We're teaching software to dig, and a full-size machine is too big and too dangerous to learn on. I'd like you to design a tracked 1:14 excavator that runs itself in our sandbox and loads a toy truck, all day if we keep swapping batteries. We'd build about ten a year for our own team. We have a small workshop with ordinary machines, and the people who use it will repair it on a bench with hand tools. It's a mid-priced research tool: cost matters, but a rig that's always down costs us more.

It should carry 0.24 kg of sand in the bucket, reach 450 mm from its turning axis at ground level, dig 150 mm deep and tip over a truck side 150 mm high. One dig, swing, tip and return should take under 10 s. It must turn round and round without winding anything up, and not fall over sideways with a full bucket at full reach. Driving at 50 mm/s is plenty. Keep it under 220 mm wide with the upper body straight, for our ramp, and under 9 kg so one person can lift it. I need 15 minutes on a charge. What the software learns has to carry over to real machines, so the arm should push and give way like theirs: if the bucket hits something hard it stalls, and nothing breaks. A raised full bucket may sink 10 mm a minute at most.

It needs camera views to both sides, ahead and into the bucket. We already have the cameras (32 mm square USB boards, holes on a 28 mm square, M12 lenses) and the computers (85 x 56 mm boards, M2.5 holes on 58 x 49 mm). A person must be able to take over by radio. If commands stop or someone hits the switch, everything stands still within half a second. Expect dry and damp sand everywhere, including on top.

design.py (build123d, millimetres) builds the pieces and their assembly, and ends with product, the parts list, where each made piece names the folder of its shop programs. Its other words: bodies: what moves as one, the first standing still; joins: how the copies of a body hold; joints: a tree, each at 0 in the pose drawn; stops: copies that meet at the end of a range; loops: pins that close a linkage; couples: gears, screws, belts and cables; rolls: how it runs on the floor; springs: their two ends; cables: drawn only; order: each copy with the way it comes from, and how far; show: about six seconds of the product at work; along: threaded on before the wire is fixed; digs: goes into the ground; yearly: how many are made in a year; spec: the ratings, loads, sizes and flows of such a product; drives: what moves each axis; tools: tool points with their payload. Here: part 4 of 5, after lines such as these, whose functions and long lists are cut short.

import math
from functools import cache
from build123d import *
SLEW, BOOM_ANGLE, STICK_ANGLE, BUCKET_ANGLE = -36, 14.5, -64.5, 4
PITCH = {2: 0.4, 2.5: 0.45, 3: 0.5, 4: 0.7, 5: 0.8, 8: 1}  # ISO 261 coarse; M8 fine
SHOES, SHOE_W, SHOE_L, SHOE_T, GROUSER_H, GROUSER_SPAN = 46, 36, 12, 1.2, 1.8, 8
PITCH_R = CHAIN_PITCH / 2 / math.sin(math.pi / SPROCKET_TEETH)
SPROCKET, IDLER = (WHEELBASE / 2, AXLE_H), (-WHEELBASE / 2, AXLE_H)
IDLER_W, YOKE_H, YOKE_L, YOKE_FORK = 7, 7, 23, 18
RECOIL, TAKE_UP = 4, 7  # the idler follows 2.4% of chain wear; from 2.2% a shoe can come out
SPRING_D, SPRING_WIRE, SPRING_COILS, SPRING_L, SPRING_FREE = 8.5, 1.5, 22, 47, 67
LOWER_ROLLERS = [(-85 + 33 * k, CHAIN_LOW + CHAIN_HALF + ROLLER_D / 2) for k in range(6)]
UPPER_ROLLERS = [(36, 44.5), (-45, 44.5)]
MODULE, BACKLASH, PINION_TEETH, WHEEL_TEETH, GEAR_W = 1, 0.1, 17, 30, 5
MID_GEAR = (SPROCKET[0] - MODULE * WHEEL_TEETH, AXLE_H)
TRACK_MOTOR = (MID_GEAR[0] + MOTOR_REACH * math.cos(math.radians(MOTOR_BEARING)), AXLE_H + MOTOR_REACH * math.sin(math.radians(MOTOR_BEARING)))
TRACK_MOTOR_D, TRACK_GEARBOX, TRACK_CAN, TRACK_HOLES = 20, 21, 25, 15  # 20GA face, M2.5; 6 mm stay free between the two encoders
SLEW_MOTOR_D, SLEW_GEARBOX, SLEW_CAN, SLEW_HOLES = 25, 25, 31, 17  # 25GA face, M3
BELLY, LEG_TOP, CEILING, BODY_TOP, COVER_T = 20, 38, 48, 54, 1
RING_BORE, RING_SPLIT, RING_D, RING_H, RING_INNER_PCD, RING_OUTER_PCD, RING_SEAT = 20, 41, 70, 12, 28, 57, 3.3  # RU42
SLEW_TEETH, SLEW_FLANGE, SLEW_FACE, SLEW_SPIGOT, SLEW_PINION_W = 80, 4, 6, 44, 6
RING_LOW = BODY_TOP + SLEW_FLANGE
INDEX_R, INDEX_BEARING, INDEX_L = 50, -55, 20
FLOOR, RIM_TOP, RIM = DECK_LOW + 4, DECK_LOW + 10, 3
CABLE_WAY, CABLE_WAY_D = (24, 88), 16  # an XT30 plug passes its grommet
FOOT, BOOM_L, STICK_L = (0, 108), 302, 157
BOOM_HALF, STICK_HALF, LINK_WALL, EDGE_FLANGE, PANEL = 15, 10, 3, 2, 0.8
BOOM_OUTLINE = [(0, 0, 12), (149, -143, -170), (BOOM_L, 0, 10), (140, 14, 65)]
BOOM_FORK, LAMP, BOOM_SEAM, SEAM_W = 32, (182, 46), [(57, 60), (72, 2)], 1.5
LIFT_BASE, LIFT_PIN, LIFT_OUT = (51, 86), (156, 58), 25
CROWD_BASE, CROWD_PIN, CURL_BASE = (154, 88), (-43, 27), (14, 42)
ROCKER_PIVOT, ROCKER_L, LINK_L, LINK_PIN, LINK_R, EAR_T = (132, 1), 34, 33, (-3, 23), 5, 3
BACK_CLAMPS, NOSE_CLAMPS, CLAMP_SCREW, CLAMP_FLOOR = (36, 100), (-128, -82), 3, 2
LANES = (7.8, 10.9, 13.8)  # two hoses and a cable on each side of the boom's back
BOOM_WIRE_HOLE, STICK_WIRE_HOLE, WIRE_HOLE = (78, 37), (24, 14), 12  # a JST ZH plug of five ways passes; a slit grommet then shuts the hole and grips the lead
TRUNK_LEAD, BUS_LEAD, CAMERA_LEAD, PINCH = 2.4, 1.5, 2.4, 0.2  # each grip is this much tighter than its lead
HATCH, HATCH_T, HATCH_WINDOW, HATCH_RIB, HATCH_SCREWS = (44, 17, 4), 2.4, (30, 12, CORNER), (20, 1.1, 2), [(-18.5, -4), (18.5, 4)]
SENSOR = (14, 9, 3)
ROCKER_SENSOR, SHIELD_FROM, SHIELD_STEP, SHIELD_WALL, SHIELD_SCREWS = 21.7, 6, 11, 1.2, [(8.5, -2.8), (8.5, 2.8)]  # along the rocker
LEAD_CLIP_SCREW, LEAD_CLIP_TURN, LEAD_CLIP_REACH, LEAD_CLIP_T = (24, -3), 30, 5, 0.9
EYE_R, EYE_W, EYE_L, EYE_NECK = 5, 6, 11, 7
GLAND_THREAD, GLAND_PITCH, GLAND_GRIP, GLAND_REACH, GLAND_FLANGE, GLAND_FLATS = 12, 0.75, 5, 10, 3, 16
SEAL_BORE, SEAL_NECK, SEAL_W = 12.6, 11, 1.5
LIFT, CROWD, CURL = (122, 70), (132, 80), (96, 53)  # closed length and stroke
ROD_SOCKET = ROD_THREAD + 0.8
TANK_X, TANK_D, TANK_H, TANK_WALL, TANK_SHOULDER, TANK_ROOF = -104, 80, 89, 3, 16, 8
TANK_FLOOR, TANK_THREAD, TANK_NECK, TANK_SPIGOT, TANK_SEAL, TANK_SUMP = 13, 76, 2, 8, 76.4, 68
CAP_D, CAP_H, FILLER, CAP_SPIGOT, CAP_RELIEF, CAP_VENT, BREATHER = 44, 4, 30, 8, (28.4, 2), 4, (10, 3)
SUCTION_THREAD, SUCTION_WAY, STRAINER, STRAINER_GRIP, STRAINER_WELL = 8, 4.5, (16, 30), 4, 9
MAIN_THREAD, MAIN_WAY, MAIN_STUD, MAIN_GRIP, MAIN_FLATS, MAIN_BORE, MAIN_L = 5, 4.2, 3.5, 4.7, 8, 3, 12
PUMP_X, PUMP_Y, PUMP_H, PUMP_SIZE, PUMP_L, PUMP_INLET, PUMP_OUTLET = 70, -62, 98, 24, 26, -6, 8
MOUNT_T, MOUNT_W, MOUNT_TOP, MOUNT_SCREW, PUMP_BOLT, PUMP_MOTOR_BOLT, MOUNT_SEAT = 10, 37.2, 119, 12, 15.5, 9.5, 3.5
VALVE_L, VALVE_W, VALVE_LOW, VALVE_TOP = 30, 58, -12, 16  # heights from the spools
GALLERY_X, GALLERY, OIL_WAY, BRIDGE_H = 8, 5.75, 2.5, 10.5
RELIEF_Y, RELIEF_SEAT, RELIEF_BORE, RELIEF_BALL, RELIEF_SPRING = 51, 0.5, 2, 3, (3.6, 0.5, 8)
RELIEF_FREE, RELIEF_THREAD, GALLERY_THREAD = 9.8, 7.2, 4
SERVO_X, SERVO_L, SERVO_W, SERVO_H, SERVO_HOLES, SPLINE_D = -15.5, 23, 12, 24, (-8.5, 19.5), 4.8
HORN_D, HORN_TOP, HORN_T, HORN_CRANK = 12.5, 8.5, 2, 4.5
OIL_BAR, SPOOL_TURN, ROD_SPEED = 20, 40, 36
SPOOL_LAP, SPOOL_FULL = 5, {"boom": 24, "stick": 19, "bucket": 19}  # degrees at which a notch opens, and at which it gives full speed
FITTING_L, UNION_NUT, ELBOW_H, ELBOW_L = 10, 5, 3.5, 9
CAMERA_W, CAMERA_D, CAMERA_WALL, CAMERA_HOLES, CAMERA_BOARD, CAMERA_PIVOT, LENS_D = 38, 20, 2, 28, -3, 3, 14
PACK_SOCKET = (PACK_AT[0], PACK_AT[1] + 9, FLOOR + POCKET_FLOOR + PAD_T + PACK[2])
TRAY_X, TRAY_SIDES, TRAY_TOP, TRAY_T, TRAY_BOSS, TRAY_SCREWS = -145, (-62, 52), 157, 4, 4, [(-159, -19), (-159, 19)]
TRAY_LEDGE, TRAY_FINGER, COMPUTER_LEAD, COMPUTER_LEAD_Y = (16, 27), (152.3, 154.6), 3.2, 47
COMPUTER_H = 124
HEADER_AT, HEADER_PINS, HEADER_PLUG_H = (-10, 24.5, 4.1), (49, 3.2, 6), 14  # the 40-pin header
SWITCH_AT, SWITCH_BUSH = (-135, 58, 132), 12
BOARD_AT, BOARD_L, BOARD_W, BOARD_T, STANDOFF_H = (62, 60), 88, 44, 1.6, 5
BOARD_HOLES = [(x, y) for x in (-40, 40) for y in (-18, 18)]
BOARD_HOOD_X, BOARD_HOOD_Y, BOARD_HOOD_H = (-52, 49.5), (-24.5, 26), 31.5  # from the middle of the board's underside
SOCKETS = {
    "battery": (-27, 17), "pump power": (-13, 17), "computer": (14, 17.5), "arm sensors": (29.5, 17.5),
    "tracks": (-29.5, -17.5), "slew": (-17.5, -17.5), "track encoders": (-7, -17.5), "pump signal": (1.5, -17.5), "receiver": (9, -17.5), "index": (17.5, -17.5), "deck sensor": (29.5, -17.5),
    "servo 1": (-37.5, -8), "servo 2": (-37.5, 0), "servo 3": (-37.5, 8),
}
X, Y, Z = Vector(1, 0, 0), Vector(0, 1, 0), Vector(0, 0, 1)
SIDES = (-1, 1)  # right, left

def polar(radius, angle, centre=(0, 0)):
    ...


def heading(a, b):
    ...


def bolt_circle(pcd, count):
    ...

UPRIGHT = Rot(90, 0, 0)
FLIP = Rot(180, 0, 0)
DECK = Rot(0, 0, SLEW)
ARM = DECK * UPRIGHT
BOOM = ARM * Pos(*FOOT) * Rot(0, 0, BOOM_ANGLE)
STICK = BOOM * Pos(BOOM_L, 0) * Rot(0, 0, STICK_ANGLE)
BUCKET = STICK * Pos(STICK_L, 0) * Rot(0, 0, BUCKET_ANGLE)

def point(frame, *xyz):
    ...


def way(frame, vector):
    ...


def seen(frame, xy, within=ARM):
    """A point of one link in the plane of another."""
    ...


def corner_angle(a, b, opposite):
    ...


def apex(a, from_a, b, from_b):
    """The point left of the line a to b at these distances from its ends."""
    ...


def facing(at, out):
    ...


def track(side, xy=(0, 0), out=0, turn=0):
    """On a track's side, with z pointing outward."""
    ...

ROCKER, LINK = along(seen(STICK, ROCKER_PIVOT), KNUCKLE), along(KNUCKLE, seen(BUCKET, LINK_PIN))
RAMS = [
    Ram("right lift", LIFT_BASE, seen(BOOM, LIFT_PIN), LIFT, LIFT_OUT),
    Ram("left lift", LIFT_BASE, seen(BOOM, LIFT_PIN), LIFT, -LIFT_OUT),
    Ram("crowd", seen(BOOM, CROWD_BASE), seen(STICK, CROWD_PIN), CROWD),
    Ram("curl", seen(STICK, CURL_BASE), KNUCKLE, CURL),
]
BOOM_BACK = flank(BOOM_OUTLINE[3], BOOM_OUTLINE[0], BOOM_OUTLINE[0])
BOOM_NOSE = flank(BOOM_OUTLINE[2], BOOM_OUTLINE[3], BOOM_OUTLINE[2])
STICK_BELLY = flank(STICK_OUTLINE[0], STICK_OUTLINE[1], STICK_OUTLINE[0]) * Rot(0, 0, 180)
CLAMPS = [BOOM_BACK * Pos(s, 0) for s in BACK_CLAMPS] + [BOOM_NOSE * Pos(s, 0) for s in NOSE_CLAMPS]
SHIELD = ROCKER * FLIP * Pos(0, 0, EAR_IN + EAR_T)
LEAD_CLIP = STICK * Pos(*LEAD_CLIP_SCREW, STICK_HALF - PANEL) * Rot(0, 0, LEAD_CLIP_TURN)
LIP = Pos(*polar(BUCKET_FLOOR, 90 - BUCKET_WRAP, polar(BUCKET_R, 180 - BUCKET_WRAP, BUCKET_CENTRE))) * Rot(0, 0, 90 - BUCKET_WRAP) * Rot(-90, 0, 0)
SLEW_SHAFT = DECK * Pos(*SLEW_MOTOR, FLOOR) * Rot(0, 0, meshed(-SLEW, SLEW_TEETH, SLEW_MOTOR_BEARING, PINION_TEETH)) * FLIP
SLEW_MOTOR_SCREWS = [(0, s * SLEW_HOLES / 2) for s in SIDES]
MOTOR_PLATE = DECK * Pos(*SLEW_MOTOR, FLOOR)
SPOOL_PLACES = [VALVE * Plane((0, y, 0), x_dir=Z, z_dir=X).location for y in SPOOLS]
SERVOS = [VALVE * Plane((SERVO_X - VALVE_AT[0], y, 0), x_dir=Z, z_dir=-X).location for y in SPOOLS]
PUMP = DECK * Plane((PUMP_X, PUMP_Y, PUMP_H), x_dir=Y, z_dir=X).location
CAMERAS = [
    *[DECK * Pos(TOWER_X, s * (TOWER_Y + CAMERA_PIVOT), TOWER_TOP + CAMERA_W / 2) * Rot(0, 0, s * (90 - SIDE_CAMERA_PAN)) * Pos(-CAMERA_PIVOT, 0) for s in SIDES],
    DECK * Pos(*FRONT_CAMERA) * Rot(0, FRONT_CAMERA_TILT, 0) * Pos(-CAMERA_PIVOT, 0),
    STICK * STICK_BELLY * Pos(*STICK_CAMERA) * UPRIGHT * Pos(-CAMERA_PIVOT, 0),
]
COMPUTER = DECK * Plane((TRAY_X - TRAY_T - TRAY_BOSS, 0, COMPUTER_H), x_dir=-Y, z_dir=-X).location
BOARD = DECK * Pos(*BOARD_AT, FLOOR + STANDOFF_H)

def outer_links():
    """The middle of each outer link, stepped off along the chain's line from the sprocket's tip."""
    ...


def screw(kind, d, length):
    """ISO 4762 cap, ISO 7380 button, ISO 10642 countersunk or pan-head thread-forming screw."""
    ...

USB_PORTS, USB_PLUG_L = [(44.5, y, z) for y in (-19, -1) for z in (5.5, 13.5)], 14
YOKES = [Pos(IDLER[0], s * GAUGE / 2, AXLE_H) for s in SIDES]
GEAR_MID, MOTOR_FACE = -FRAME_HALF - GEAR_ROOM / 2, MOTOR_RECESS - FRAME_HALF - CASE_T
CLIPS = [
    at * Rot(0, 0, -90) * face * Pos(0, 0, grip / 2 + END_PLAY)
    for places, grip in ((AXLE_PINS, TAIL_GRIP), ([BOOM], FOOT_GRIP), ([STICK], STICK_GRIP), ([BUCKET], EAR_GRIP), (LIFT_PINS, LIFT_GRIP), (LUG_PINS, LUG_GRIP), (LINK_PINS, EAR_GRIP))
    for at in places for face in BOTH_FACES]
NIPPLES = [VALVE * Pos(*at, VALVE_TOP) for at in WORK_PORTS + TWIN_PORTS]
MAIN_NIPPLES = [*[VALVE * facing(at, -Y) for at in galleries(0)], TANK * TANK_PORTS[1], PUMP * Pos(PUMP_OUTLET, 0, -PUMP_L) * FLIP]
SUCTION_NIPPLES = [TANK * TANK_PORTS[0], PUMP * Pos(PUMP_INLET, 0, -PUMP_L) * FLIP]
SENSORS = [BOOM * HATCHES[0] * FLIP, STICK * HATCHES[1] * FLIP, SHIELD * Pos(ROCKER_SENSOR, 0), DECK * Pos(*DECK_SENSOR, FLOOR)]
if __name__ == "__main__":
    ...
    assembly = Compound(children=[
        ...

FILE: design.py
        *[BOARD * Pos(*at, BOARD_HOOD_H) * screw("cap", 3, 35) for at in BOARD_HOLES[2:]],  # Board hood screw
    ])


# ---------------------------------------------------------------- bodies and joints


def each(piece, count, first=1):
    return [f"{piece}-{first + k}" for k in range(count)]


def nth(n, *pieces):
    return [f"{piece}-{n}" for piece in pieces]


def share(piece, count, n):
    """The copies of a piece that belong to the n-th of several like groups."""
    return each(piece, count, count * (n - 1) + 1)


bodies, joints, joins, couples, loops, stops, springs, drives = {"frame": ["Lower frame-1"]}, [], [], [], [], [], [], []


def joint(name, on_body, body, copies, frame, kind="hinge", **more):
    """A body that turns about, or slides along, the z of a frame."""
    bodies[body] = copies
    joints.append({"name": name, "type": kind, "on": on_body, "moves": body, "at": point(frame, 0, 0, 0), "axis": way(frame, Z), **more})


def travel(pivot, base, tip, size):
    spread = lambda length: corner_angle(math.dist(pivot, base), math.dist(pivot, tip), length)
    return [round(spread(length) - spread(math.dist(base, tip)), 2) for length in (size[0], sum(size))]


def bucket_turn(length):
    knuckle = apex(CURL_BASE, length, ROCKER_PIVOT, ROCKER_L)
    return round(heading((STICK_L, 0), apex(knuckle, LINK_L, (STICK_L, 0), math.hypot(*LINK_PIN))) - heading((0, 0), LINK_PIN) - BUCKET_ANGLE, 2)


BOOM_RANGE = travel(FOOT, LIFT_BASE, seen(BOOM, LIFT_PIN), LIFT)
STICK_RANGE = sorted(-a for a in travel(seen(STICK, (0, 0)), seen(BOOM, CROWD_BASE), seen(STICK, CROWD_PIN), CROWD))
BUCKET_RANGE = [bucket_turn(sum(CURL)), bucket_turn(CURL[0])]
HANDS, ROLLERS = ("right", "left"), LOWER_ROLLERS + UPPER_ROLLERS
BARRELS = [*each("Lift barrel", 2), "Crowd barrel-1", "Curl barrel-1"]
RODS = [*each("Lift rod", 2), "Crowd rod-1", "Curl rod-1"]
PINS = [*each("Axle pin", 3), "Foot pin-1", "Stick pin-1", "Bucket pin-1", *each("Lift pin", 2), *each("Lug pin", 2), *each("Link pin", 3)]
pinned = lambda name: [name, *share("Clip", 2, PINS.index(name) + 1)]
camera_copies = lambda n: [*nth(n, "Camera case", "Camera module", "Camera back", "Camera grommet"), *share("Camera screw", 4, n)]

for n, (s, hand) in enumerate(zip(SIDES, HANDS), 1):
    axle = lambda at: facing(track(s, at).position, Y)
    joint(f"{hand} track", "frame", f"{hand} sprocket", nth(n, "Drive shaft", "Sprocket", "Sprocket washer", "Sprocket screw", "Bearing inner ring", "Main bearing inner ring"), axle(SPROCKET))
    joint(f"{hand} middle gear", "frame", f"{hand} middle gear", nth(n, "Middle gear"), axle(MID_GEAR))
    joint(f"{hand} track motor", "frame", f"{hand} pinion", nth(n, "Track motor shaft", "Track pinion"), axle(TRACK_MOTOR))
    yoke = YOKES[n - 1]
    joint(f"{hand} recoil", "frame", f"{hand} yoke", [*nth(n, "Idler yoke", "Spring guide"), *pinned(f"Axle pin-{n}")], facing(yoke.position, X), "slide", range=[0, RECOIL])
    joint(f"{hand} idler", f"{hand} yoke", f"{hand} idler", nth(n, "Idler"), axle(IDLER))
    springs.append({"copy": f"Track spring-{n}", "from": ["frame", point(yoke, YOKE_L + SPRING_L, 0)], "to": [f"{hand} yoke", point(yoke, YOKE_L, 0)]})
    stops += [
        {"joint": f"{hand} recoil", "at": 0, "between": nth(n, "Idler", "Chain")},
        {"joint": f"{hand} recoil", "at": RECOIL, "between": [f"Axle pin-{n}", f"{hand.title()} track frame-1"]}]
    for k, (at, copy) in enumerate(zip(ROLLERS, share("Roller", len(ROLLERS), n)), 1):
        joint(f"{hand} roller {k}", "frame", f"{hand} roller {k}", [copy], axle(at))
    couples += [
        {"follows": f"{hand} middle gear", "drive": f"{hand} track", "ratio": -1, "between": nth(n, "Middle gear", "Drive shaft")},
        {"follows": f"{hand} track motor", "drive": f"{hand} middle gear", "ratio": -WHEEL_TEETH / PINION_TEETH, "between": nth(n, "Track pinion", "Middle gear")},
        {"follows": f"{hand} idler", "drive": f"{hand} track", "between": nth(n, "Idler", "Sprocket"), "belt": f"Chain-{n}"}]
    # 0.33 N m rated, 0.47 N m at the bridge's limit and 53 rpm on 11.1 V, through 30:17; a skid turn in sand takes 0.4 to 0.5 N m
    drives.append({"joint": f"{hand} track", "by": nth(n, "Track motor", "Track motor shaft"), "rated": 0.54, "peak": 0.76, "speed": 180, "brake": False})
    case = f"{hand.title()} gear case-1"
    joins += [[bearing, f"Drive shaft-{n}", "press"] for bearing in nth(n, "Bearing inner ring", "Main bearing inner ring")]
    joins += [[copy, f"Chain-{n}", "stake"] for copy in share("Rivet", 2 * SHOES, n)]
    joins += [[pin_, "Lower frame-1", "press"] for pin_ in share("Dowel", 2, n)]
    joins += [[f"Gear axle-{n}", case, "press"], [f"Case dowel-{n}", case, "press"], [f"Motor gasket-{n}", case, "glue"], [*nth(n, "Spring guide", "Idler yoke"), "press"]]

joint("slew", "frame", "deck", [
    *nth(1, "Deck", "Slew inner ring", "Slew hub", "Hub grommet", "Slip ring rotor", "Index sensor", "Slew guard", "Slew motor", "Counterweight", "Tank floor", "Tank seal", "Tank", "Tank cap"),
    *nth(1, "Valve block", "Relief ball", "Relief spring", "Relief screw", "Relief nut", "Seal plate", "Servo bracket", "Pump mount", "Pump", "Pump motor stator", "Motor hood", "Camera arm"),
    *nth(1, "Pump controller", "Receiver", "Side lid", "Battery pocket", "Foam pad", "Battery", "Battery plug", "Computer tray", "Computer", "Main switch", "Switch nut", "Control board"),
    *nth(1, "Motor plate", "Breather", "Strainer", "Diffuser", "Header plug", "Computer cover", "Board hood"), *each("Foam pad", 2, 2), "Tilt sensor-4",
    *[copy for piece, count in {
        "Deck screw": 6, "Guard screw": 3, "Slew motor screw": 2, "Cheek": 2, "Cheek grommet": 2, "Floor screw": 10, "Tank screw": 3, "Gallery plug": 3, "Tail seal": 3, "Plate screw": 2,
        "Servo": 3, "Servo screw": 6, "Bracket screw": 2, "Motor plate screw": 2, "Deck dowel": 6,
        "Pump screw": 4, "Hood screw": 2, "Nipple": 8, "Main nipple": 4, "Main plug": 2, "Suction nipple": 2, "Camera tower": 2, "Foot screw": 4, "Tray screw": 2, "Arm screw": 2, "Aiming screw": 4, "Lid screw": 2, "Pocket screw": 2,
        "Insert": 4, "Computer screw": 4, "USB plug": 4, "Standoff": 4, "Board screw": 2, "Board hood screw": 2, "Computer cover screw": 4}.items() for copy in each(piece, count)],
    *camera_copies(1), *camera_copies(2), *camera_copies(3), *pinned("Foot pin-1"), *pinned("Lift pin-1")], Pos(0, 0, RING_LOW + RING_H / 2))
joint("slew motor", "deck", "slew pinion", nth(1, "Slew motor shaft", "Slew pinion", "Pinion screw"), SLEW_SHAFT * FLIP)
couples.append({"follows": "slew motor", "drive": "slew", "ratio": SLEW_TEETH / PINION_TEETH, "between": nth(1, "Slew pinion", "Slew gear")})
joint("pump", "deck", "pump rotor", nth(1, "Pump motor rotor", "Pump shaft"), PUMP)
for n, (name, at) in enumerate(zip(("boom", "stick", "bucket"), SPOOL_PLACES), 1):
    joint(f"{name} valve", "deck", f"{name} spool", nth(n, "Spool", "Servo horn", "Crank screw", "Spool seal", "Spool clip"), at, range=[-SPOOL_TURN, SPOOL_TURN])
    # At 2 MPa the seals, the crank and a shut port's pressure on its land take 0.05 N m
    drives.append({"joint": f"{name} valve", "by": nth(n, "Servo", "Servo horn"), "rated": 0.08, "peak": 0.2, "speed": 500, "brake": False})

joint("boom", "deck", "boom", [
    *nth(1, "Right boom half", "Left boom half", "Tilt sensor", "Boom grommet", "Hatch"), *each("Boom screw", 6), *share("Dowel", 2, 3), *each("Bush", 2), *each("Work lamp", 2), *each("Hose clamp", 4),
    *share("Hatch screw", 2, 1), *each("Clamp screw", 8), *each("Pin spacer", 2), *pinned("Lift pin-2"), *pinned("Lug pin-1")], BOOM, range=BOOM_RANGE)
bodies["boom"] += pinned("Stick pin-1")
joint("stick", "boom", "stick", [
    *nth(1, "Right stick half", "Left stick half", "Stick cradle", "Arm grommet", "Lead clip", "Lead clip screw"), *nth(2, "Tilt sensor", "Hatch"), *share("Hatch screw", 2, 2),
    *each("Stick screw", 3), *share("Dowel", 2, 4), *each("Bush", 4, 3), *each("Cradle screw", 4),
    *camera_copies(4), *each("Aiming screw", 2, 5), *pinned("Axle pin-3"), *pinned("Lug pin-2"), *pinned("Link pin-1")], STICK, range=STICK_RANGE)
joint("bucket", "stick", "bucket", [*nth(1, "Bucket shell", "Bucket lip", "Wear plate"), *each("Bucket side", 2), *each("Bucket ear", 2), *pinned("Bucket pin-1"), *pinned("Link pin-3")], BUCKET, range=BUCKET_RANGE)
joint("rocker", "stick", "rocker", ["Rocker-2", "Tilt sensor-3", "Sensor shield-1", *each("Shield screw", 2), *pinned("Link pin-2")], ROCKER)
joint("right rocker", "stick", "right rocker", ["Rocker-1"], ROCKER)
loops.append({"between": ["right rocker", "rocker"], "at": point(LINK, 0, 0), "axis": way(ARM, Z)})
joint("link", "rocker", "link", ["Bucket link-1"], LINK)
loops.append({"between": ["link", "bucket"], "at": point(LINK, LINK_L, 0), "axis": way(ARM, Z)})

for n, (ram, base, tip) in enumerate(zip(RAMS, ("deck", "deck", "boom", "stick"), ("boom", "boom", "stick", "rocker")), 1):
    shell = [BARRELS[n - 1], *nth(n, "Gland", "Gland seal"), *share("Rod seal", 2, n), *share("Elbow", 2, n)]
    joint(f"{ram.name} swing", base, f"{ram.name} barrel", shell, ram.base * facing((0, 0, 0), Y))
    joint(f"{ram.name} stroke", f"{ram.name} barrel", f"{ram.name} rod", [RODS[n - 1], *nth(n, "Piston", "Piston seal", "Rod eye")], ram.head, "slide", range=[-ram.out, ram.stroke - ram.out])
    loops.append({"between": [f"{ram.name} rod", tip], "at": point(ram.eye, 0, 0, 0), "axis": way(ARM, Z)})
    stops += [
        {"joint": f"{ram.name} stroke", "at": -ram.out, "between": [f"Piston-{n}", BARRELS[n - 1]]},
        {"joint": f"{ram.name} stroke", "at": ram.stroke - ram.out, "between": nth(n, "Piston", "Gland")}]
    # At the relief valve's 2 MPa a stalled cylinder pulls 118 N and pushes 157 N; the speed is that under a light load.
    # A centred spool leaks under 2 mm3/s, so the loaded bucket sinks some 6 mm a minute.
    drives.append({"joint": f"{ram.name} stroke", "by": [BARRELS[n - 1], f"Piston-{n}"], "rated": 118, "peak": 157, "speed": ROD_SPEED, "brake": False})

for name, n, (closed, opened) in (("boom", 1, BOOM_RANGE), ("stick", 3, STICK_RANGE[::-1]), ("bucket", 4, BUCKET_RANGE[::-1])):
    stops += [{"joint": name, "at": closed, "between": [f"Piston-{n}", BARRELS[n - 1]]}, {"joint": name, "at": opened, "between": nth(n, "Piston", "Gland")}]
drives += [
    # 0.4 N m rated, 0.78 N m at the bridge's limit and 43 rpm on 11.1 V, through 80:17
    {"joint": "slew", "by": nth(1, "Slew motor", "Slew motor shaft"), "rated": 1.7, "peak": 3.3, "speed": 55, "brake": False},
    {"joint": "pump", "by": nth(1, "Pump motor stator", "Pump motor rotor"), "rated": 0.05, "peak": 0.075, "speed": 42000, "brake": False}]

HALVES = nth(1, "Right boom half", "Left boom half", "Right stick half", "Left stick half", "Right stick half", "Left stick half")
joins += [[bush, half, "press"] for bush, half in zip(each("Bush", 6), HALVES)]
joins += [[pin_, half, "press"] for n, half in ((3, HALVES[0]), (4, HALVES[2])) for pin_ in share("Dowel", 2, n)]
joins += [[copy, "Bucket shell-1", "weld"] for copy in (*each("Bucket side", 2), *each("Bucket ear", 2), "Bucket lip-1", "Wear plate-1")]  # TIG
joins += [[copy, "Computer tray-1", "press"] for copy in each("Insert", 4)]  # knurled and melted in
joins += [[copy, "Computer-1", "press"] for copy in (*each("USB plug", 4), "Header plug-1")] + [["Battery plug-1", "Battery-1", "press"]]  # sprung contacts that a hand pulls out
joins += [[sensor, link, "glue"] for sensor, link in zip(each("Tilt sensor", 4), (*each("Hatch", 2), "Rocker-2", "Deck-1"))]
joins += [[copy, "Deck-1", "press"] for copy in each("Deck dowel", 6)]
joins += [[copy, "Deck-1", "glue"] for copy in nth(1, "Pump controller", "Receiver")]  # double-sided foam tape
joins += [[lamp, half, "glue"] for lamp, half in zip(each("Work lamp", 2), HALVES)]
joins += [
    ["Felt strip-1", "Slew gear-1", "glue"], ["Breather-1", "Tank cap-1", "press"], ["Diffuser-1", "Tank floor-1", "press"],
    ["Index magnet-1", "Lower frame-1", "glue"], ["Slip ring rotor-1", "Hub grommet-1", "press"],
    *[[copy, "Battery pocket-1", "glue"] for copy in each("Foam pad", 3)], ["Battery-1", "Foam pad-1", "rests"]]


# ---------------------------------------------------------------- order of assembly


def put(copies, direction=None, distance=30):
    copies = [copies] if isinstance(copies, str) else list(copies)
    return {"put": copies} if direction is None else {"put": copies, "from": list(direction), "travel": distance}


def group(name, steps, direction, distance):
    """Built aside, then put in as one."""
    return [{"group": name, "steps": steps}, put(f"@{name}", direction, distance)]


def pin_steps(name, from_left=False):
    at = CLIPS[2 * PINS.index(name) + from_left]
    return [put(name, way(at, Z), 62), put(pinned(name)[1:], way(at, -X), 6)]


def side_steps(n, s, hand):
    out, title = s * Y, hand.title()
    rollers, screws = share("Roller", len(ROLLERS), n), share("Frame screw", 5, n)
    shaft = [put(f"Drive shaft-{n}"), put(nth(n, "Bearing outer ring", "Bearing inner ring"), -out), put(nth(n, "Main bearing outer ring", "Main bearing inner ring"), out)]
    return [
        put(f"{title} track frame-1"),
        *group(f"{hand} drive", [
            put(f"{title} gear case-1"), put(nth(n, "Gear axle", "Case dowel"), out), put(f"Motor gasket-{n}", -out), put(nth(n, "Track motor", "Track motor shaft"), -out),
            put(share("Track motor screw", 2, n), out), *[put(copy, out) for copy in nth(n, "Track pinion", "Middle gear")], *group(f"{hand} shaft", shaft, out, 30)], -out, 40),
        put([*share("Case screw", 2, n), screws[4]], out), *[put(copy, out) for copy in nth(n, "Sprocket", "Sprocket washer", "Sprocket screw")],
        *group(f"{hand} tensioner", [put(f"Idler yoke-{n}"), put(f"Spring guide-{n}", X), put(f"Track spring-{n}", X)], -X, 70),
        put(f"Idler-{n}", -X, 40), *pin_steps(f"Axle pin-{n}"),
        put(rollers[:6], -Z), put(share("Lower axle", 6, n), out), put(rollers[6:], out), put(share("Upper axle", 2, n), out)]


def track_steps(n):
    # The shoes are riveted on at the bench, and a connecting link closes the finished track
    shoes, steps = share("Shoe", SHOES, n), [{"put": [f"Chain-{n}"], "in_place": "wound"}]
    rivets, runs = share("Rivet", 2 * SHOES, n), {}
    for k, link in enumerate(outer_links()):
        runs.setdefault(tuple(round(v, 3) for v in way(UPRIGHT * link, -Y)), []).append(k)
    for outward, links in runs.items():
        steps += [put([shoes[k] for k in links], outward, 10), put([rivets[2 * k + j] for k in links for j in (0, 1)], outward, 10)]
    return steps


def ram_steps(n):
    axis, side = way(RAMS[n - 1].base, Z), way(RAMS[n - 1].base, X)
    back = -Vector(axis)
    return [
        put(BARRELS[n - 1]),
        *group(f"rod {n}", [put(f"Piston-{n}"), put(f"Piston seal-{n}", back), put(RODS[n - 1], axis)], axis, 120),
        *group(f"gland {n}", [put(f"Gland-{n}"), put([f"Gland seal-{n}", f"Rod seal-{2 * n - 1}"], back), put(f"Rod seal-{2 * n}", axis)], axis, 70),
        put(f"Rod eye-{n}", axis), put(share("Elbow", 2, n), side)]


def hatch_steps(n):
    """The leads are drawn out through the window, and plugged into the sensor outside the link."""
    return [*group(f"hatch {n}", [put(f"Hatch-{n}"), put(f"Tilt sensor-{n}", -LEFT)], LEFT, 30), put(share("Hatch screw", 2, n), LEFT)]


def camera_steps(n):
    back = way(CAMERAS[n - 1], -X)
    return [put(f"Camera case-{n}"), put(f"Camera module-{n}", back), put(f"Camera back-{n}", back), put([f"Camera grommet-{n}", *share("Camera screw", 4, n)], back)]


# Metal threads go in with medium threadlocker, and oil fittings with thread sealant.
AHEAD, LEFT = Vector(way(DECK, X)), Vector(way(DECK, Y))
order = [
    put("Lower frame-1"), put("Index magnet-1", Z), put(nth(1, "Slip ring", "Slip ring rotor"), -Z, 60), put(each("Slip ring screw", 3), -Z, 40),
    *group("slew cup", [put("Slew gear-1"), put("Felt strip-1", -Z)], Z, 30),
    put(nth(1, "Slew outer ring", "Slew inner ring"), Z), put(each("Ring screw", 6), Z), put("Slew hub-1", Z), put("Hub grommet-1", Z)]
for n, (s, hand) in enumerate(zip(SIDES, HANDS), 1):
    order += [put(share("Dowel", 2, n), s * Y), *group(f"{hand} side", side_steps(n, s, hand), s * Y, 80), put(share("Frame screw", 5, n)[:4], s * Y)]
    order += track_steps(n)
order += [put("Belly cover-1", -Z), put(each("Cover screw", 6), -Z)]
order += group("upper works", [
    put("Deck-1"), put(each("Deck dowel", 6), Z), put([*each("Cheek", 2), "Index sensor-1", "Counterweight-1", "Tilt sensor-4"], Z), put(each("Floor screw", 6), -Z),
    put("Cheek grommet-1", -LEFT, 12), put("Cheek grommet-2", LEFT, 12),
    *group("slew drive", [
        put("Motor plate-1"), put(nth(1, "Slew motor", "Slew motor shaft"), Z), put(each("Slew motor screw", 2), -Z), put("Slew pinion-1", -Z), put("Pinion screw-1", way(SLEW_SHAFT, Y))], Z, 60),
    put(each("Motor plate screw", 2), Z, 70),
    *group("valve", [
        put("Valve block-1"), *[put(copy, Z) for copy in nth(1, "Relief ball", "Relief spring", "Relief screw", "Relief nut")],
        put(each("Nipple", 8), Z), put(each("Main nipple", 2), -LEFT), put(each("Main plug", 2), LEFT), put(each("Gallery plug", 2), AHEAD), put("Gallery plug-3", -AHEAD),
        *[step for n in (1, 2, 3) for step in group(f"spool {n}", [put(f"Spool-{n}"), put(f"Spool seal-{n}", -AHEAD, 35)], AHEAD, 40)],
        *[put(copies, -AHEAD) for copies in (each("Tail seal", 3), "Seal plate-1", each("Plate screw", 2))], put(each("Spool clip", 3), Z, 20)], Z, 50),
    put(each("Floor screw", 2, 7), -Z),
    *group("servos", [put("Servo bracket-1"), *[put(nth(n, "Servo", "Servo horn"), -AHEAD) for n in (1, 2, 3)], put([*each("Servo screw", 6), *each("Crank screw", 3)], -AHEAD)], Z, 50),
    put(each("Bracket screw", 2), Z, 50),
    put(nth(1, "Pump controller", "Receiver"), Z), put("Side lid-1", Z), put(each("Lid screw", 2), Z),
    *group("pump unit", [
        put("Pump mount-1"), put(nth(1, "Pump motor stator", "Pump motor rotor"), AHEAD), put(each("Pump screw", 2), -AHEAD), put(nth(1, "Pump", "Pump shaft"), -AHEAD),
        put(each("Pump screw", 2, 3), -AHEAD, 40), put(["Main nipple-4", "Suction nipple-2"], -AHEAD), put("Motor hood-1", Z, 45), put(each("Hood screw", 2), Z)], Z, 50),
    put(each("Floor screw", 2, 9), -Z),
    *group("tank", [
        put("Tank floor-1"), put("Suction nipple-1", way(SUCTION_NIPPLES[0], Z)), put("Main nipple-3", way(MAIN_NIPPLES[2], Z)),
        *[put(copy, Z) for copy in nth(1, "Diffuser", "Strainer", "Tank seal", "Tank", "Tank cap", "Breather")]], Z, 50),
    put(each("Tank screw", 3), -Z), put("Slew guard-1", -Z), put(each("Guard screw", 3), Z, 60)], Z, 40)
order += [
    put(each("Deck screw", 6), Z, 60), put(["Battery pocket-1", *each("Standoff", 4)], Z, 120), put(each("Pocket screw", 2), Z, 70), put("Foam pad-1", Z, 120), put(each("Foam pad", 2, 2), Z, 60),
    *group("tray", [put("Computer tray-1"), put(each("Insert", 4), -AHEAD), put("Main switch-1", -Z), put("Switch nut-1", Z)], Z, 110)]
for n in (1, 2):
    order += group(f"tower {n}", [put(f"Camera tower-{n}"), *group(f"camera {n}", camera_steps(n), Z, 20), put(f"Aiming screw-{n}", -Z, 85)], Z, 120)
order += [
    put([*each("Foot screw", 4), *each("Tray screw", 2)], Z, 110), put("Computer-1", -AHEAD), put(each("Computer screw", 4), -AHEAD), put("Camera arm-1", AHEAD), put(each("Arm screw", 2), AHEAD, 80),
    *group("camera 3", camera_steps(3), way(CAMERAS[2], Z), 40), put("Aiming screw-3", -LEFT), put("Aiming screw-4", LEFT),
    *group("boom", [
        put(HALVES[0]), put(share("Dowel", 2, 3), LEFT), put(HALVES[1], LEFT), put([*each("Boom screw", 6), *nth(2, "Bush", "Work lamp"), "Boom grommet-1"], LEFT),
        put(nth(1, "Bush", "Work lamp"), -LEFT), *hatch_steps(1),
        *[put(copies, way(BOOM * at, Y)) for n, at in enumerate(CLAMPS, 1) for copies in (f"Hose clamp-{n}", share("Clamp screw", 2, n))]], Z, 100),
    *pin_steps("Foot pin-1"),
    *group("stick", [
        put(HALVES[2]), put(share("Dowel", 2, 4), LEFT), put(HALVES[3], LEFT), put([*each("Stick screw", 3), "Bush-4", "Bush-6", "Arm grommet-1"], LEFT), put(["Bush-3", "Bush-5"], -LEFT),
        *[put(copies, way(STICK * STICK_BELLY, -Y)) for copies in ("Stick cradle-1", each("Cradle screw", 4))],
        *group("camera 4", camera_steps(4), way(STICK * STICK_BELLY, -Y), 40), put("Aiming screw-5", LEFT), put("Aiming screw-6", -LEFT),
        *hatch_steps(2), put("Lead clip-1", -LEFT), put("Lead clip screw-1", -LEFT)], AHEAD, 80),
    *pin_steps("Stick pin-1"),
    *group("bucket", [
        put("Bucket shell-1"), put("Wear plate-1", way(BUCKET, X + Y)), put("Bucket lip-1", way(BUCKET * LIP, Z)),
        put("Bucket side-1", -LEFT), put("Bucket side-2", LEFT), put(each("Bucket ear", 2), way(BUCKET, -X))], AHEAD, 60),
    *pin_steps("Bucket pin-1"), put("Rocker-1", -LEFT), put("Rocker-2", LEFT), put("Tilt sensor-3", LEFT), put("Sensor shield-1", LEFT), put(each("Shield screw", 2), LEFT),
    *pin_steps("Link pin-1"), put("Bucket link-1", Z, 50), *pin_steps("Link pin-3"),
    *group("right lift cylinder", ram_steps(1), Z - LEFT / 20, 130), *group("left lift cylinder", ram_steps(2), Z + LEFT / 20, 130), put(each("Pin spacer", 2), Z),
    *pin_steps("Lift pin-1", from_left=True), *pin_steps("Lift pin-2"), put("Control board-1", Z, 40), put(each("Board screw", 2), Z),
    *group("crowd cylinder", ram_steps(3), Z, 40), *pin_steps("Lug pin-1"), *pin_steps("Axle pin-3"),
    *group("curl cylinder", ram_steps(4), way(RAMS[3].base, X), 40), *pin_steps("Lug pin-2"), *pin_steps("Link pin-2"),
    put(each("USB plug", 4), -LEFT), put("Header plug-1", -AHEAD), put("Computer cover-1", -AHEAD), put(each("Computer cover screw", 4), -AHEAD, 40),
    put("Board hood-1", Z, 40), put(each("Board hood screw", 2), Z, 40), put("Battery-1", Z, 120), put("Battery plug-1", Z, 50)]


# ---------------------------------------------------------------- hoses and cables


def leg(body, frame, *points):
    return [(body, Vector(point(frame, *p))) for p in points]


def deck(*points):
    return leg("deck", DECK, *points)


def lay(d, finish, *legs, bend=3.3):
    """A hose or cable from corner to corner, each corner bent to a radius of so many diameters."""
    corners = [corner for part in legs for corner in part]
    ways = [(b - a).normalized() for (_, a), (_, b) in zip(corners, corners[1:])]
    through = [(*corners[0], ways[0])]
    for (body, at), come, go in zip(corners[1:], ways, ways[1:]):
        reach = max(bend * d * math.tan(math.radians(come.get_angle(go)) / 2), 1)
        through += [(body, at - come * reach, come), (body, at + go * reach, go)]
    return {"d": d, "finish": finish, "through": [[body, list(at), list(to)] for body, at, to in (*through, (*corners[-1], ways[-1]))]}


def nipple(at, straight, length=FITTING_L):
    return leg("deck", at, (0, 0, length), (0, 0, length + straight))


def elbow(ram, port, straight):
    return leg(f"{ram.name} barrel", ram.ports[port], (ELBOW_L + straight, 0, ELBOW_H), (ELBOW_L, 0, ELBOW_H))


def board(name, rise, pin_x=0):
    return leg("deck", BOARD * Pos(*SOCKETS[name], BOARD_T), (pin_x, 0, 0), (pin_x, 0, rise))


def pack(pole):
    return leg("deck", DECK * Pos(*PACK_SOCKET), (0, 2.5 * pole, 7), (0, 2.5 * pole, 18))


def switch(terminal, straight):
    return leg("deck", DECK * Pos(*SWITCH_AT) * Pos(0, 10 * terminal, -TRAY_T - 24), (0, 0, 0), (0, 0, -straight))


def round_tail(k):
    """A camera's lead hangs in a loop off the tail, and runs on along the top of the computer's tray."""
    loop = deck((-169 - k, -88 - 5 * k, 68 + 2 * k), (-196 - 3 * k, -78 - 4 * k, 104 + k), (-157 + 3 * k, -66 - 3 * k, 161 + k))
    return loop + deck((-157 + 3 * k, 43 + 3 * k, 162 + 3 * k), (-120, 43 + 3 * k, 163 + k))


def across(name, rise, dx, dz, end):
    """From a socket down into the cable way in the cheeks, and along it to y = end."""
    x, z = CABLE_WAY[0] + dx, CABLE_WAY[1] + dz
    return board(name, rise) + deck((x, 50, FLOOR + STANDOFF_H + BOARD_T + rise), (x, 31, z), (x, end, z))


def up_boom(lane, to=BACK_CLAMPS[1] + 12):
    return leg("boom", BOOM * BOOM_BACK, (14, 1.6, lane), (to, 1.6, lane))


def over_boom(lane):
    x, y, radius = BOOM_OUTLINE[3]
    knee = [(*polar(radius + 2.6, a, (x, y)), lane) for a in (109, 91.5, 74)]
    return leg("boom", BOOM, *knee) + leg("boom", BOOM * BOOM_NOSE, (NOSE_CLAMPS[0] - 6, 1.6, lane), (-62, 1.6, lane))


def out_of_hatch(body, sensor):
    """From a sensor's front socket through the grip under its hatch."""
    level = (PINCH - BUS_LEAD) / 2
    return leg(body, sensor, (SENSOR[0] / 2, 0, SENSOR[2] / 2), (8.2, 0, SENSOR[2] / 2), (13.5, 0, level), (HATCH[0] / 2 + 3, 0, level))


def into_sensor(body, sensor, straight):
    return leg(body, sensor * Pos(-SENSOR[0] / 2, 0, SENSOR[2] / 2), (-straight, 0, 0), (0, 0, 0))


def camera_lead(n, body="deck", straight=17):
    return leg(body, CAMERAS[n], (CAMERA_BOARD - 5 - straight, 0, 0), (CAMERA_BOARD - 5, 0, 0))


def usb(n, straight):
    return leg("deck", COMPUTER * Pos(*USB_PORTS[n]), (USB_PLUG_L, 0, 0), (USB_PLUG_L + straight, 0, 0))


HOSE, LEAD_BLACK, LEAD_RED, LEAD_GREY = "#34302c rubber", "black plastic", "#7a2a20 plastic", "#6b6258 plastic"

# Rails
#   11.1 V, 6 A working and 11 A at most: protected battery, plug, main switch, 12 A fuse on the control board.
#   11.1 V switched, from that rail through a transistor that the controller opens when commands fail:
#     pump controller, 4 A at relief pressure ("pump power"), two track bridges limited to 0.6 A ("tracks", through the slip ring) and the slew bridge limited to 0.85 A ("slew").
#     The controller also turns off a bridge whose encoder stands still.
#   5.2 V, 5 A, from the board's converter: computer and its four USB cameras 2.2 A ("computer", two cores of AWG 24 each way; 5.05 V arrive).
#   4.8 V for the servos, through a diode from that rail and another from a store of 1 F: three servos of 0.7 A ("servo 1" to "servo 3"); 330 uF and a 5.6 V clamp take what they give back.
#   4.9 V for the controller and two lamps, through two diodes of its own, with 47 uF.
#   4.9 V, four branches of the 5.2 V rail, each through a resettable fuse of 0.1 A and 4.7 ohms, so that a chafed lead draws under 0.9 A until the fuse trips:
#     the arm's three tilt sensors, 30 mA ("arm sensors"); the deck's and the slew index, 20 mA ("deck sensor", "index");
#     encoders, 40 mA ("slew", "track encoders" through the slip ring); receiver, 50 mA ("receiver").
#   The main switch is the stop: it cuts pump, tracks and slew. The controller sees the 11.1 V fall, as it does if fuse or battery trip, and centres
#     the three spools on the store: 0.15 s, and 0.3 V of its charge. It starts no drive in the first minute, while that store fills.
# Every socket is keyed, and those that take the same plug have the same pins.
# Oil is ISO VG 32. The suction hose is PU 6 x 4, the return PU 5 x 3 and the pressure hose PA12 5 x 3.
# The cylinders' hoses are PA12 3 x 1.8, which bursts above 100 bar: a bucket driven into a wall makes under 60.
cables = [
    # oil: suction, pressure, return
    lay(6, "#a89a70 plastic", nipple(SUCTION_NIPPLES[0], 24), deck((-30, -68, 96)), nipple(SUCTION_NIPPLES[1], 20)[::-1]),
    lay(5, HOSE, nipple(MAIN_NIPPLES[3], 16, MAIN_L), deck((-50, -56, 104)), nipple(MAIN_NIPPLES[0], 22, MAIN_L)[::-1], bend=5),
    lay(5, HOSE, nipple(MAIN_NIPPLES[1], 19, MAIN_L), nipple(MAIN_NIPPLES[2], 0, MAIN_L)[:1], bend=3.2),
    # lift cylinders: each hose arches, with length for the boom's lower stop
    lay(3, HOSE, nipple(NIPPLES[0], 11), deck((-38, -19, 126), (-14, -20, 126), (12, -27, 124)), elbow(RAMS[0], 0, 21)),
    lay(3, HOSE, nipple(NIPPLES[1], 17), deck((-45, -18, 133), (12, -23, 131)), elbow(RAMS[0], 1, 26)),
    lay(3, HOSE, nipple(NIPPLES[6], 42), deck((-14, 28, 144), (12, 28, 124)), elbow(RAMS[1], 0, 21)),
    lay(3, HOSE, nipple(NIPPLES[7], 36), deck((-12, 33, 152), (14, 31, 130)), elbow(RAMS[1], 1, 30)),
    # stick cylinder
    lay(3, HOSE, nipple(NIPPLES[2], 19), deck((-37, LANES[0], 139), (-15, LANES[0], 124)), up_boom(-LANES[0]), elbow(RAMS[2], 0, 12)),
    lay(3, HOSE, nipple(NIPPLES[3], 21), deck((-42, -LANES[0], 142), (-15, -LANES[0], 124)), up_boom(LANES[0]),
        leg("crowd barrel", RAMS[2].base, (7, 9, -8), (6, 8, 50)), elbow(RAMS[2], 1, 12)),
    # bucket cylinder
    lay(3, HOSE, nipple(NIPPLES[5], 16), deck((-26, 66, 134), (-27, LANES[1], 132), (-15, LANES[1], 124)), up_boom(-LANES[1]), over_boom(-LANES[1]),
        leg("boom", BOOM * BOOM_NOSE, (-40, 3.5, -17), (-20, 1, -18)), leg("stick", STICK, (6, 6, -18), (2, 34, -13)), elbow(RAMS[3], 0, 16)),
    lay(3, HOSE, nipple(NIPPLES[4], 18), deck((-46, 38, 145), (-45, -LANES[1], 147), (-15, -LANES[1], 124)), up_boom(LANES[1]), over_boom(LANES[1]),
        leg("boom", BOOM * BOOM_NOSE, (-40, 3.5, 17), (-20, 1, 18.5)), leg("stick", STICK, (10, 3, 19), (46, 18, 14), (56, 44, 10)), elbow(RAMS[3], 1, 10)),
    # battery, main switch
    lay(2, LEAD_RED, pack(-1), deck((-147, -25, 159), (-148, 28, 159), (-121, 41, 157), (-114, 70, 135), (-117, 70, 96)), switch(1, 8)[::-1]),
    lay(2, LEAD_RED, switch(-1, 10), deck((-112, 50, 103), (-62, 58, 109), (-60, 80, 109), (-20, 80, 108)), board("battery", 22, 2.5)[::-1]),
    lay(2, LEAD_BLACK, pack(1), deck((-145, -23, 162), (-146, 25, 162), (-113, 43, 156), (-112, 61, 114), (-63, 58, 112), (-61, 83, 112), (-20, 83, 109)),
        board("battery", 19, -2.5)[::-1]),
    # pump, receiver, slew, index
    lay(3, LEAD_RED, across("pump power", 23, 2.5, 1.8, -31), deck((20, -49, 82), (20, -58, 82))),

    lay(1.5, LEAD_BLACK, across("pump signal", 12, -1.2, -3, -27), deck((6, -48, 82), (6, -58, 82))),
    lay(1.5, LEAD_BLACK, across("receiver", 14, 0.8, -4, -32), deck((8, -42, 79.5), (-24, -54, 80), (-27, -60, 80))),
    *[lay(0.8, colour, leg("deck", BOARD * Pos(*SOCKETS["index"]), (2 * k, 0, BOARD_T), (2 * k, 0, 17)),
          deck((27.2 + k, 50, 100), (27.2 + k, 31, 85.4), (27.2 + k, -27, 85.4)), leg("deck", DECK * Pos(*polar(INDEX_R, INDEX_BEARING), FLOOR), (k, 9, 15), (k, 0, 15), (k, 0, 3)))
      for k, colour in ((-1, LEAD_GREY), (0, LEAD_RED), (1, LEAD_BLACK))],
    lay(2, LEAD_BLACK, across("slew", 18, -1, 3.4, -34), leg("deck", MOTOR_PLATE, (36, 0, 14), (28, 0, SLEW_GEARBOX + SLEW_CAN + 3), (SLEW_MOTOR_D / 2 + 2, 0, SLEW_GEARBOX + SLEW_CAN + 3))),
    lay(2.5, LEAD_BLACK, deck((24, -66, 82), (42, -66, 82), (56, -39.5, 82), (88, -39.5, 82), (82, -52.3, 88))),
    # servos
    *[lay(1.5, "#a8662a plastic", board(f"servo {n}", 9 + n), leg("deck", at, (4, 0, -SERVO_H - 6), (4, 0, -SERVO_H))) for n, at in enumerate(SERVOS, 1)],
    # track motors and their encoders, on each side of the slip ring
    lay(2, LEAD_BLACK, across("tracks", 15, -4, 1, 6), deck((0, 1, 90), (0, 1, CEILING + 23))),
    lay(1.5, LEAD_GREY, across("track encoders", 10, -3.6, -1.6, 2), deck((0, -1.2, 87), (0, -1.2, CEILING + 23))),
    *[lay(2.4, LEAD_RED, leg("frame", Location(), (0, 2 * s, CEILING - 2), (0, 2 * s, TRACK_MOTOR[1])),
          leg("frame", track(s, TRACK_MOTOR, MOTOR_FACE - TRACK_GEARBOX - TRACK_CAN - 3), (-28, 0, 0), (-TRACK_MOTOR_D / 2 - 2, 0, 0))) for s in SIDES],
    # computer and cameras
    lay(COMPUTER_LEAD, LEAD_BLACK, board("computer", 25), deck((4, 80, 110.5), (-57, 81, 117), (-61, 55, 117), (-104, 50, 122), (-126, COMPUTER_LEAD_Y, COMPUTER_H + HEADER_AT[1])),
        leg("deck", COMPUTER * Pos(0, *HEADER_AT[1:]), (-COMPUTER_LEAD_Y, 0, 10), (HEADER_AT[0] - 26, 0, 10))),
    lay(CAMERA_LEAD, LEAD_GREY, usb(2, 13), deck((-141, -69, 140), (-139, -64, 166)), camera_lead(0)),
    lay(CAMERA_LEAD, LEAD_GREY, usb(3, 34), round_tail(2), camera_lead(1)),
    lay(CAMERA_LEAD, LEAD_GREY, usb(0, 25), round_tail(1), deck((-62, 48, 172)), camera_lead(2)),
    lay(CAMERA_LEAD, LEAD_BLACK, usb(1, 17), round_tail(0), deck((-62, 43, 154), (-56, -LANES[2], 152), (-15, -LANES[2], 124)), up_boom(LANES[2]), over_boom(LANES[2]),
        leg("boom", BOOM * BOOM_NOSE, (-42, 3.5, 20), (-22, 0, 21.5)), leg("stick", STICK, (-4, 6, 22)), leg("stick", LEAD_CLIP * Pos(LEAD_CLIP_REACH, 0, CAMERA_LEAD / 2 + LEAD_CLIP_T), (0, 15, 0), (0, -10, 0)),
        leg("stick", STICK, (32, -22, 9)), camera_lead(3, "stick", 19)),
    # tilt sensors and lamps, on a five-core bus; inside a link each lead has slack for its hatch to come out
    lay(BUS_LEAD, LEAD_BLACK, board("deck sensor", 11), leg("deck", SENSORS[3], (-19, 15.5, 17), (-20, 0, 1.5), (-7, 0, 1.5))),
    lay(TRUNK_LEAD, LEAD_BLACK, board("arm sensors", 22), deck((10, 35, 108.5), (-21, 34, 122.5), (-21, 17, 122.5)), up_boom(-LANES[2], 46),
        leg("boom", BOOM * BOOM_BACK, (60, 1.6, -19)), leg("boom", BOOM, (58, 40, -21), (*BOOM_WIRE_HOLE, -24), (*BOOM_WIRE_HOLE, 0), (132, 68, 6), (142, 35, -5), (186, 41, -4), (196, 40, -6)), into_sensor("boom", SENSORS[0], 4.2)),
    lay(BUS_LEAD, LEAD_BLACK, out_of_hatch("boom", SENSORS[0]), leg("boom", BOOM, (280, 6, -17)),
        leg("stick", STICK, (4, -3, -21), (*STICK_WIRE_HOLE, -17), (*STICK_WIRE_HOLE, 2), (38, -4, 3), (46, 18, 2), (60, 4, -3)), into_sensor("stick", SENSORS[1], 5)),
    lay(BUS_LEAD, LEAD_BLACK, out_of_hatch("stick", SENSORS[1]), leg("stick", STICK, (118, -3, -14), (128, -4, -18)),
        leg("rocker", SHIELD, (-1, 0, 5), (SHIELD_FROM - 0.8, 0, (BUS_LEAD - PINCH) / 2), (SHIELD_STEP + SHIELD_WALL, 0, (BUS_LEAD - PINCH) / 2)), into_sensor("rocker", SENSORS[2], 0)[1:]),
    *[lay(0.8, colour, leg("boom", SENSORS[0] * Pos(3 * s + k / 2, 0, SENSOR[2]), (0, 0, 0), (0, 0, 9 + 3 * s + k / 2)),
          leg("boom", BOOM * Pos(*LAMP) * Pos(0, k / 2), (-18, -7, 3 * s), (-18, 4, 3 * s), (0, 0, 3 * s), (0, 0, s * (BOOM_HALF - PANEL - 4))))
      for k, colour in ((-1, LEAD_RED), (1, LEAD_BLACK)) for s in SIDES],
]


# ---------------------------------------------------------------- product


def thread(d, start, end, male=False, pitch=None):
    return {"male": male, "d": d, "pitch": pitch or PITCH[d], "from": list(start), "to": list(end)}


def stud(d, z0, z1, pitch=None):
    return thread(d, (0, 0, z0), (0, 0, z1), True, pitch)


def socket(d, z0, z1, pitch=None, at=(0, 0)):
    return thread(d, (*at, z0), (*at, z1), False, pitch)


# Drive up, dig, lift and slew, tip, return: seconds, slew, and the strokes of boom, stick and bucket
CYCLE = [(1.2, 0, 4, -18, -9), (0.5, 0, -4.5, -12, -2), (1.3, 0, 3, 19, 34), (1.9, 80, 36, 18, 40), (1.3, 80, 36, -12, -6), (1.9, 0, 0, 0, 0)]
show, before = [], (0, 0, 0)
for k, (seconds, slew, *strokes) in enumerate(CYCLE, 1):
    move = {"slew": slew, "pump": 720 * k}
    for ram, (name, outward), now, then in zip(RAMS[1:], (("boom", 1), ("stick", 1), ("bucket", -1)), strokes, before):
        rate = outward * (now - then) / seconds / ROD_SPEED
        move |= {f"{ram.name} stroke": now, f"{name} valve": round(math.copysign(SPOOL_LAP, rate) + (SPOOL_FULL[name] - SPOOL_LAP) * rate) if rate else 0}
    show.append({"move": move, "seconds": seconds})
    before = strokes
show[0]["move"] |= {"right track": 180, "left track": 180, "roll": round(math.pi * PITCH_R)}

ALUMINIUM, BRASS, STAINLESS, STEEL, FREE_STEEL, SHEET, NYLON = "aluminium 6061-T6", "brass C360", "stainless steel 303", "mild steel S235", "free-cutting steel 11SMnPb30", "steel DC01", "PA12"
PIN_STEEL = "stainless steel 420"  # hardened: the lift cylinders bend their upper pin to 260 MPa
ARM_PAINT, FRAME_PAINT, DECK_PAINT = "#3d3936 paint", "#5f584e paint", "#7d756a paint"
MADE = [
    (ALUMINIUM, FRAME_PAINT, ["Lower frame", "Right track frame", "Left track frame", "Right gear case", "Left gear case"]),
    (ALUMINIUM, DECK_PAINT, ["Deck", "Cheek"]),
    (ALUMINIUM, "#8a8070 paint", ["Shoe"]),
    (ALUMINIUM, ARM_PAINT, ["Right boom half", "Left boom half", "Right stick half", "Left stick half", "Pin spacer"]),
    (ALUMINIUM, "aluminium", ["Idler yoke", "Slew hub", "Tank floor", "Diffuser", "Pump mount", "Motor plate"]),
    (ALUMINIUM, "#3c2118 paint", ["Tank"]),
    (SHEET, FRAME_PAINT, ["Belly cover"]),
    (SHEET, "#948b80 paint", ["Motor hood"]),
    (STEEL, FRAME_PAINT, ["Counterweight"]),
    (STEEL, "blackened steel", ["Seal plate"]),
    (STEEL, "#4c4745 paint", ["Bucket shell", "Bucket side", "Bucket ear", "Bucket lip", "Wear plate", "Rocker"]),
    (FREE_STEEL, "blackened steel", ["Track pinion", "Drive shaft", "Sprocket", "Slew gear", "Slew pinion"]),
    (BRASS, FRAME_PAINT, ["Idler", "Roller"]),
    (BRASS, ARM_PAINT, ["Lift barrel", "Crowd barrel", "Curl barrel", "Bucket link"]),
    (BRASS, "nickel", ["Gland", "Rod eye"]),
    (BRASS, "brass", ["Middle gear", "Piston", "Valve block"]),
    ("phosphor bronze", "bronze", ["Bush"]),
    (PIN_STEEL, "stainless steel", ["Foot pin", "Stick pin", "Bucket pin", "Axle pin", "Lift pin", "Lug pin", "Link pin"]),
    (STAINLESS, "stainless steel", ["Lift rod", "Crowd rod", "Curl rod", "Spool"]),
    ("spring steel", "blackened steel", ["Track spring"]),
    ("spring steel", "steel", ["Relief spring"]),
    ("acetal (POM)", "white plastic", ["Tank cap"]),
    (NYLON, "white plastic", ["Camera tower", "Camera arm"]),
    (NYLON, "#c9c1b6 plastic", ["Side lid", "Battery pocket", "Computer tray", "Computer cover"]),
    (NYLON, "black plastic", ["Camera case", "Camera back", "Stick cradle", "Hose clamp", "Servo bracket", "Slew guard", "Board hood", "Hatch", "Sensor shield"]),
    ("FR4", "black plastic", ["Control board"]),
]
STANDARD = {
    "ISO4762 M2x3": ["Crank screw"], "ISO4762 M2x5": ["Clamp screw", "Hatch screw", "Shield screw", "Lead clip screw"], "ISO4762 M2x6": ["Cradle screw"],
    "ISO4762 M2.5x6": ["Slip ring screw", "Computer screw", "Plate screw"], "ISO4762 M2.5x12": ["Stick screw"], "ISO4762 M2.5x16": ["Boom screw"],
    "ISO4762 M3x8": ["Pump screw"], "ISO4762 M3x16": ["Deck screw"], "ISO4762 M3x20": ["Ring screw"], "ISO4762 M3x25": ["Frame screw"], "ISO4762 M3x35": ["Board hood screw"],
    "ISO7380 M3x5": ["Board screw"], "ISO7380 M3x6": ["Cover screw", "Sprocket screw", "Hood screw"], "ISO7380 M3x8": ["Motor plate screw", "Bracket screw"],
    "ISO7380 M3x10": ["Floor screw", "Tray screw"], "ISO7380 M3x12": ["Foot screw"],
    "ISO7380 M3x16": ["Lid screw"], "ISO7380 M4x20": ["Tank screw"], "ISO10642 M2.5x6": ["Track motor screw"], "ISO10642 M3x8": ["Slew motor screw", "Pocket screw"], "ISO10642 M3x10": ["Case screw"],
    "ISO4026 M2x3": ["Pinion screw"], "ISO4026 M5x10": ["Relief screw"],
    "TAPPING 2.2x6.5": ["Servo screw"], "TAPPING 2.2x13": ["Camera screw"], "TAPPING 2.9x9.5": ["Guard screw", "Aiming screw", "Computer cover screw"], "TAPPING 2.9x13": ["Arm screw"],
    "ISO2338 3x8": ["Dowel", "Case dowel", "Deck dowel"], "ISO2338 4x12": ["Gear axle"], "DIN6799 3.2": ["Clip"], "DIN6799 5": ["Spool clip"], "RIVET 3x1.95": ["Rivet"],
    "INSERT M2.5x4": ["Insert"], "BALL 3": ["Relief ball"], "MAGNET 6x3": ["Index magnet"],
    "ORING 74x1.5": ["Tank seal"], "ORING 6.2x1": ["Spool seal"], "ORING 7.8x1": ["Tail seal"], "ORING 7.2x1.5": ["Piston seal"], "ORING 10.8x1": ["Gland seal"], "ORING 4.8x1": ["Rod seal"],
}
UNITS = {  # piece: finish, grams
    "gear motor 20GA, 20 x 46, carbon brushes, with Hall encoder, 12 V 0.45 A, 250:1, 57 rpm": {"Track motor": ("steel", 49), "Track motor shaft": ("steel", 1.7)},
    "gear motor 25GA-370 with Hall encoder, 12 V 0.5 A, 172:1, 46 rpm": {"Slew motor": ("steel", 104), "Slew motor shaft": ("steel", 1.9)},
    "ball bearing MR106-2RS, 6 x 10 x 3, clearance MC5": {"Bearing outer ring": ("steel", 0.5), "Bearing inner ring": ("steel", 0.3)},
    "ball bearing 686-2RS, 6 x 13 x 5, clearance MC5": {"Main bearing outer ring": ("steel", 1.7), "Main bearing inner ring": ("steel", 1)},
    "crossed roller bearing RU42, sealed, 20 x 70 x 12": {"Slew outer ring": ("steel", 205), "Slew inner ring": ("steel", 85)},
    "capsule slip ring 12.5 mm with flange, 8 circuits of 2 A": {"Slip ring": ("black plastic", 7), "Slip ring rotor": ("black plastic", 2)},
    "micro servo, metal gears, with round metal horn, 5 V 0.7 A, 0.2 N m": {"Servo": ("black plastic", 12.5), "Servo horn": ("aluminium", 1.6)},
    "gear pump 0.1 cm3 a turn, 3.5 MPa": {"Pump": ("aluminium", 48), "Pump shaft": ("steel", 5)},
    "brushless outrunner motor 2828, 750 rpm/V, 12 V 6 A": {"Pump motor stator": ("aluminium", 32), "Pump motor rotor": ("#2b2724 paint", 22)},
    "roller chain ISO 606 04C, 92 links, bent lugs on each outer link": {"Chain": ("blackened steel", 112)},
    "shoulder screw 4 x 16, M3, low head": {"Lower axle": ("blackened steel", 2.2)},
    "shoulder screw 4 x 12, M3, low head": {"Upper axle": ("blackened steel", 1.8)},
    "ground stainless guide rod 4 h6 x 65": {"Spring guide": ("stainless steel", 6.4)},
    "large washer ISO 7093 for M3": {"Sprocket washer": ("steel", 0.35)},
    "sealing lock nut M5": {"Relief nut": ("steel", 1.1)},
    "hose nipple M3 for 3 mm hose, with sealing washer and hexagon union nut": {"Nipple": ("nickel", 1.6)},
    "hose nipple M5 for 5 x 3 mm hose, 3 mm bore, with sealing washer and hexagon union nut": {"Main nipple": ("nickel", 4.5)},
    "blanking plug M5 with sealing washer": {"Main plug": ("nickel", 1.5)},
    "hose nipple M8 x 1 for 6 x 4 mm hose, with sealing washer and knurled nut": {"Suction nipple": ("nickel", 7)},
    "suction strainer M8 x 1, stainless mesh of 50 micron": {"Strainer": ("stainless steel", 12)},
    "porous sintered polyethylene breather disc 10 x 3, 20 micron": {"Breather": ("#d6d2cc plastic", 0.15)},
    "self-adhesive felt strip 8 x 4, 250 long": {"Felt strip": ("grey felt", 2.5)},
    "keyed crimp housing, 2 x 20 ways, 2.54 mm, with side-entry hood": {"Header plug": ("black plastic", 4)},
    "banjo elbow M3 for 3 mm hose, with sealing washers and knurled nut": {"Elbow": ("nickel", 2.4)},
    "blanking plug M3 with sealing washer": {"Gallery plug": ("nickel", 0.5)},
    "Hall switch M5, 5 V 10 mA": {"Index sensor": ("nickel", 3)},
    "inertial tilt sensor, potted, with JST ZH sockets, 5 V 10 mA": {"Tilt sensor": ("black plastic", 1)},
    "LED work lamp 1:14, 3 V 10 mA": {"Work lamp": ("#6b6561 paint", 1.2)},
    "USB camera module 32 x 32 with M12 lens, 5 V 0.2 A": {"Camera module": ("#262626 plastic", 14)},
    "brushless speed controller, 12 V 20 A": {"Pump controller": ("black plastic", 19)},
    "radio receiver 2.4 GHz, 5 V 50 mA": {"Receiver": ("black plastic", 5)},
    "lithium polymer battery 3S, 11.1 V 1500 mAh, with protection board and thermistor": {"Battery": ("#b5aea4 plastic", 118)},
    "single-board computer Raspberry Pi 4 with heat sink, 5 V 6 W": {"Computer": ("#8e948a paint", 55)},
    "toggle switch, 12 V 20 A, M12 x 0.75 bush": {"Main switch": ("nickel", 22)},
    "two-pole XT30 plug, 15 A": {"Battery plug": ("black plastic", 1)},
    "moulded USB-A plug of a camera lead": {"USB plug": ("#6b6258 plastic", 3)},
    "rubber grommet for a 16 mm hole in 6 mm": {"Cheek grommet": ("black rubber", 0.6)},
    "slit rubber strain-relief grommet for a 12 mm hole in 2 mm, and a 2.4 mm lead": {"Boom grommet": ("black rubber", 0.7)},
    "slit rubber strain-relief grommet for a 12 mm hole in 2 mm, and a 1.5 mm lead": {"Arm grommet": ("black rubber", 0.7)},
    "slit rubber strain-relief grommet for a 9 mm hole in 2 mm, and a 2.4 mm lead": {"Camera grommet": ("black rubber", 0.4)},
    "nylon P-clip for a 2.4 mm lead": {"Lead clip": ("black plastic", 0.1)},
    "slit rubber grommet for a 12 mm hole in 11 mm": {"Hub grommet": ("black rubber", 1.4)},
    "self-adhesive closed-cell foam washer 20 x 33 x 2": {"Motor gasket": ("black foam", 0.2)},
    "self-adhesive foam pad 20 x 35 x 2": {"Foam pad": ("black foam", 0.2)},
    "panel nut M12 x 0.75": {"Switch nut": ("nickel", 1.2)},
    "hexagon standoff M3 x 5, male and female": {"Standoff": ("brass", 0.9)},
}
THREADS = {
    "Track motor": [socket(2.5, 0, -5, at=(0, s * TRACK_HOLES / 2)) for s in SIDES], "Slew motor": [socket(3, 0, -6, at=at) for at in SLEW_MOTOR_SCREWS],
    "Servo horn": [socket(2, HORN_TOP, HORN_TOP - HORN_T, at=(HORN_CRANK, 0))], "Strainer": [stud(SUCTION_THREAD, 0, 0.5 - STRAINER_GRIP)],
    "Slew inner ring": [socket(3, RING_H, 0, at=at) for at in bolt_circle(RING_INNER_PCD, 6)],
    "Pump": [socket(d, -PUMP_L, depth - PUMP_L, at=(x, 0)) for d, depth, x in ((SUCTION_THREAD, 7, PUMP_INLET), (MAIN_THREAD, 6, PUMP_OUTLET))],
    "Pump motor stator": [socket(3, 0, 5, at=(s * PUMP_MOTOR_BOLT, 0)) for s in SIDES],
    "Lower axle": [stud(3, 0, -3.8)], "Upper axle": [stud(3, 0, -3.8)], "Relief nut": [socket(5, 0, 4)], "Index sensor": [stud(5, 0, -INDEX_L)],
    "Nipple": [stud(3, 0, -3)], "Elbow": [stud(3, 0, -3)], "Gallery plug": [stud(3, 0, -3)], "Suction nipple": [stud(SUCTION_THREAD, 0, -5)],
    "Main nipple": [stud(MAIN_THREAD, 0, -MAIN_STUD)], "Main plug": [stud(MAIN_THREAD, 0, -MAIN_STUD)],
    "Main switch": [stud(SWITCH_BUSH, 0, 11, 0.75)], "Switch nut": [socket(SWITCH_BUSH, 0, 2.5, 0.75)], "Standoff": [stud(3, 0, -4), socket(3, STANDOFF_H, 0.8)],
    "Piston": [socket(3, 0, -ROD_SOCKET)], "Rod eye": [socket(3, -EYE_L, ROD_SOCKET - EYE_L)], "Gland": [stud(GLAND_THREAD, -SEAL_W, -GLAND_GRIP, GLAND_PITCH)],
    "Tank floor": [stud(TANK_THREAD, TANK_FLOOR + TANK_NECK, TANK_FLOOR + TANK_SPIGOT, 1)], "Tank cap": [stud(FILLER, -CAP_RELIEF[1], -CAP_SPIGOT, 1)],
    "Tank": [socket(TANK_THREAD, TANK_NECK, TANK_SPIGOT + 1, 1), socket(FILLER, TANK_H, TANK_H - TANK_ROOF, 1)],
    "Valve block": [socket(5, VALVE_TOP, VALVE_TOP - RELIEF_THREAD, at=(GALLERY_X, RELIEF_Y))],
}
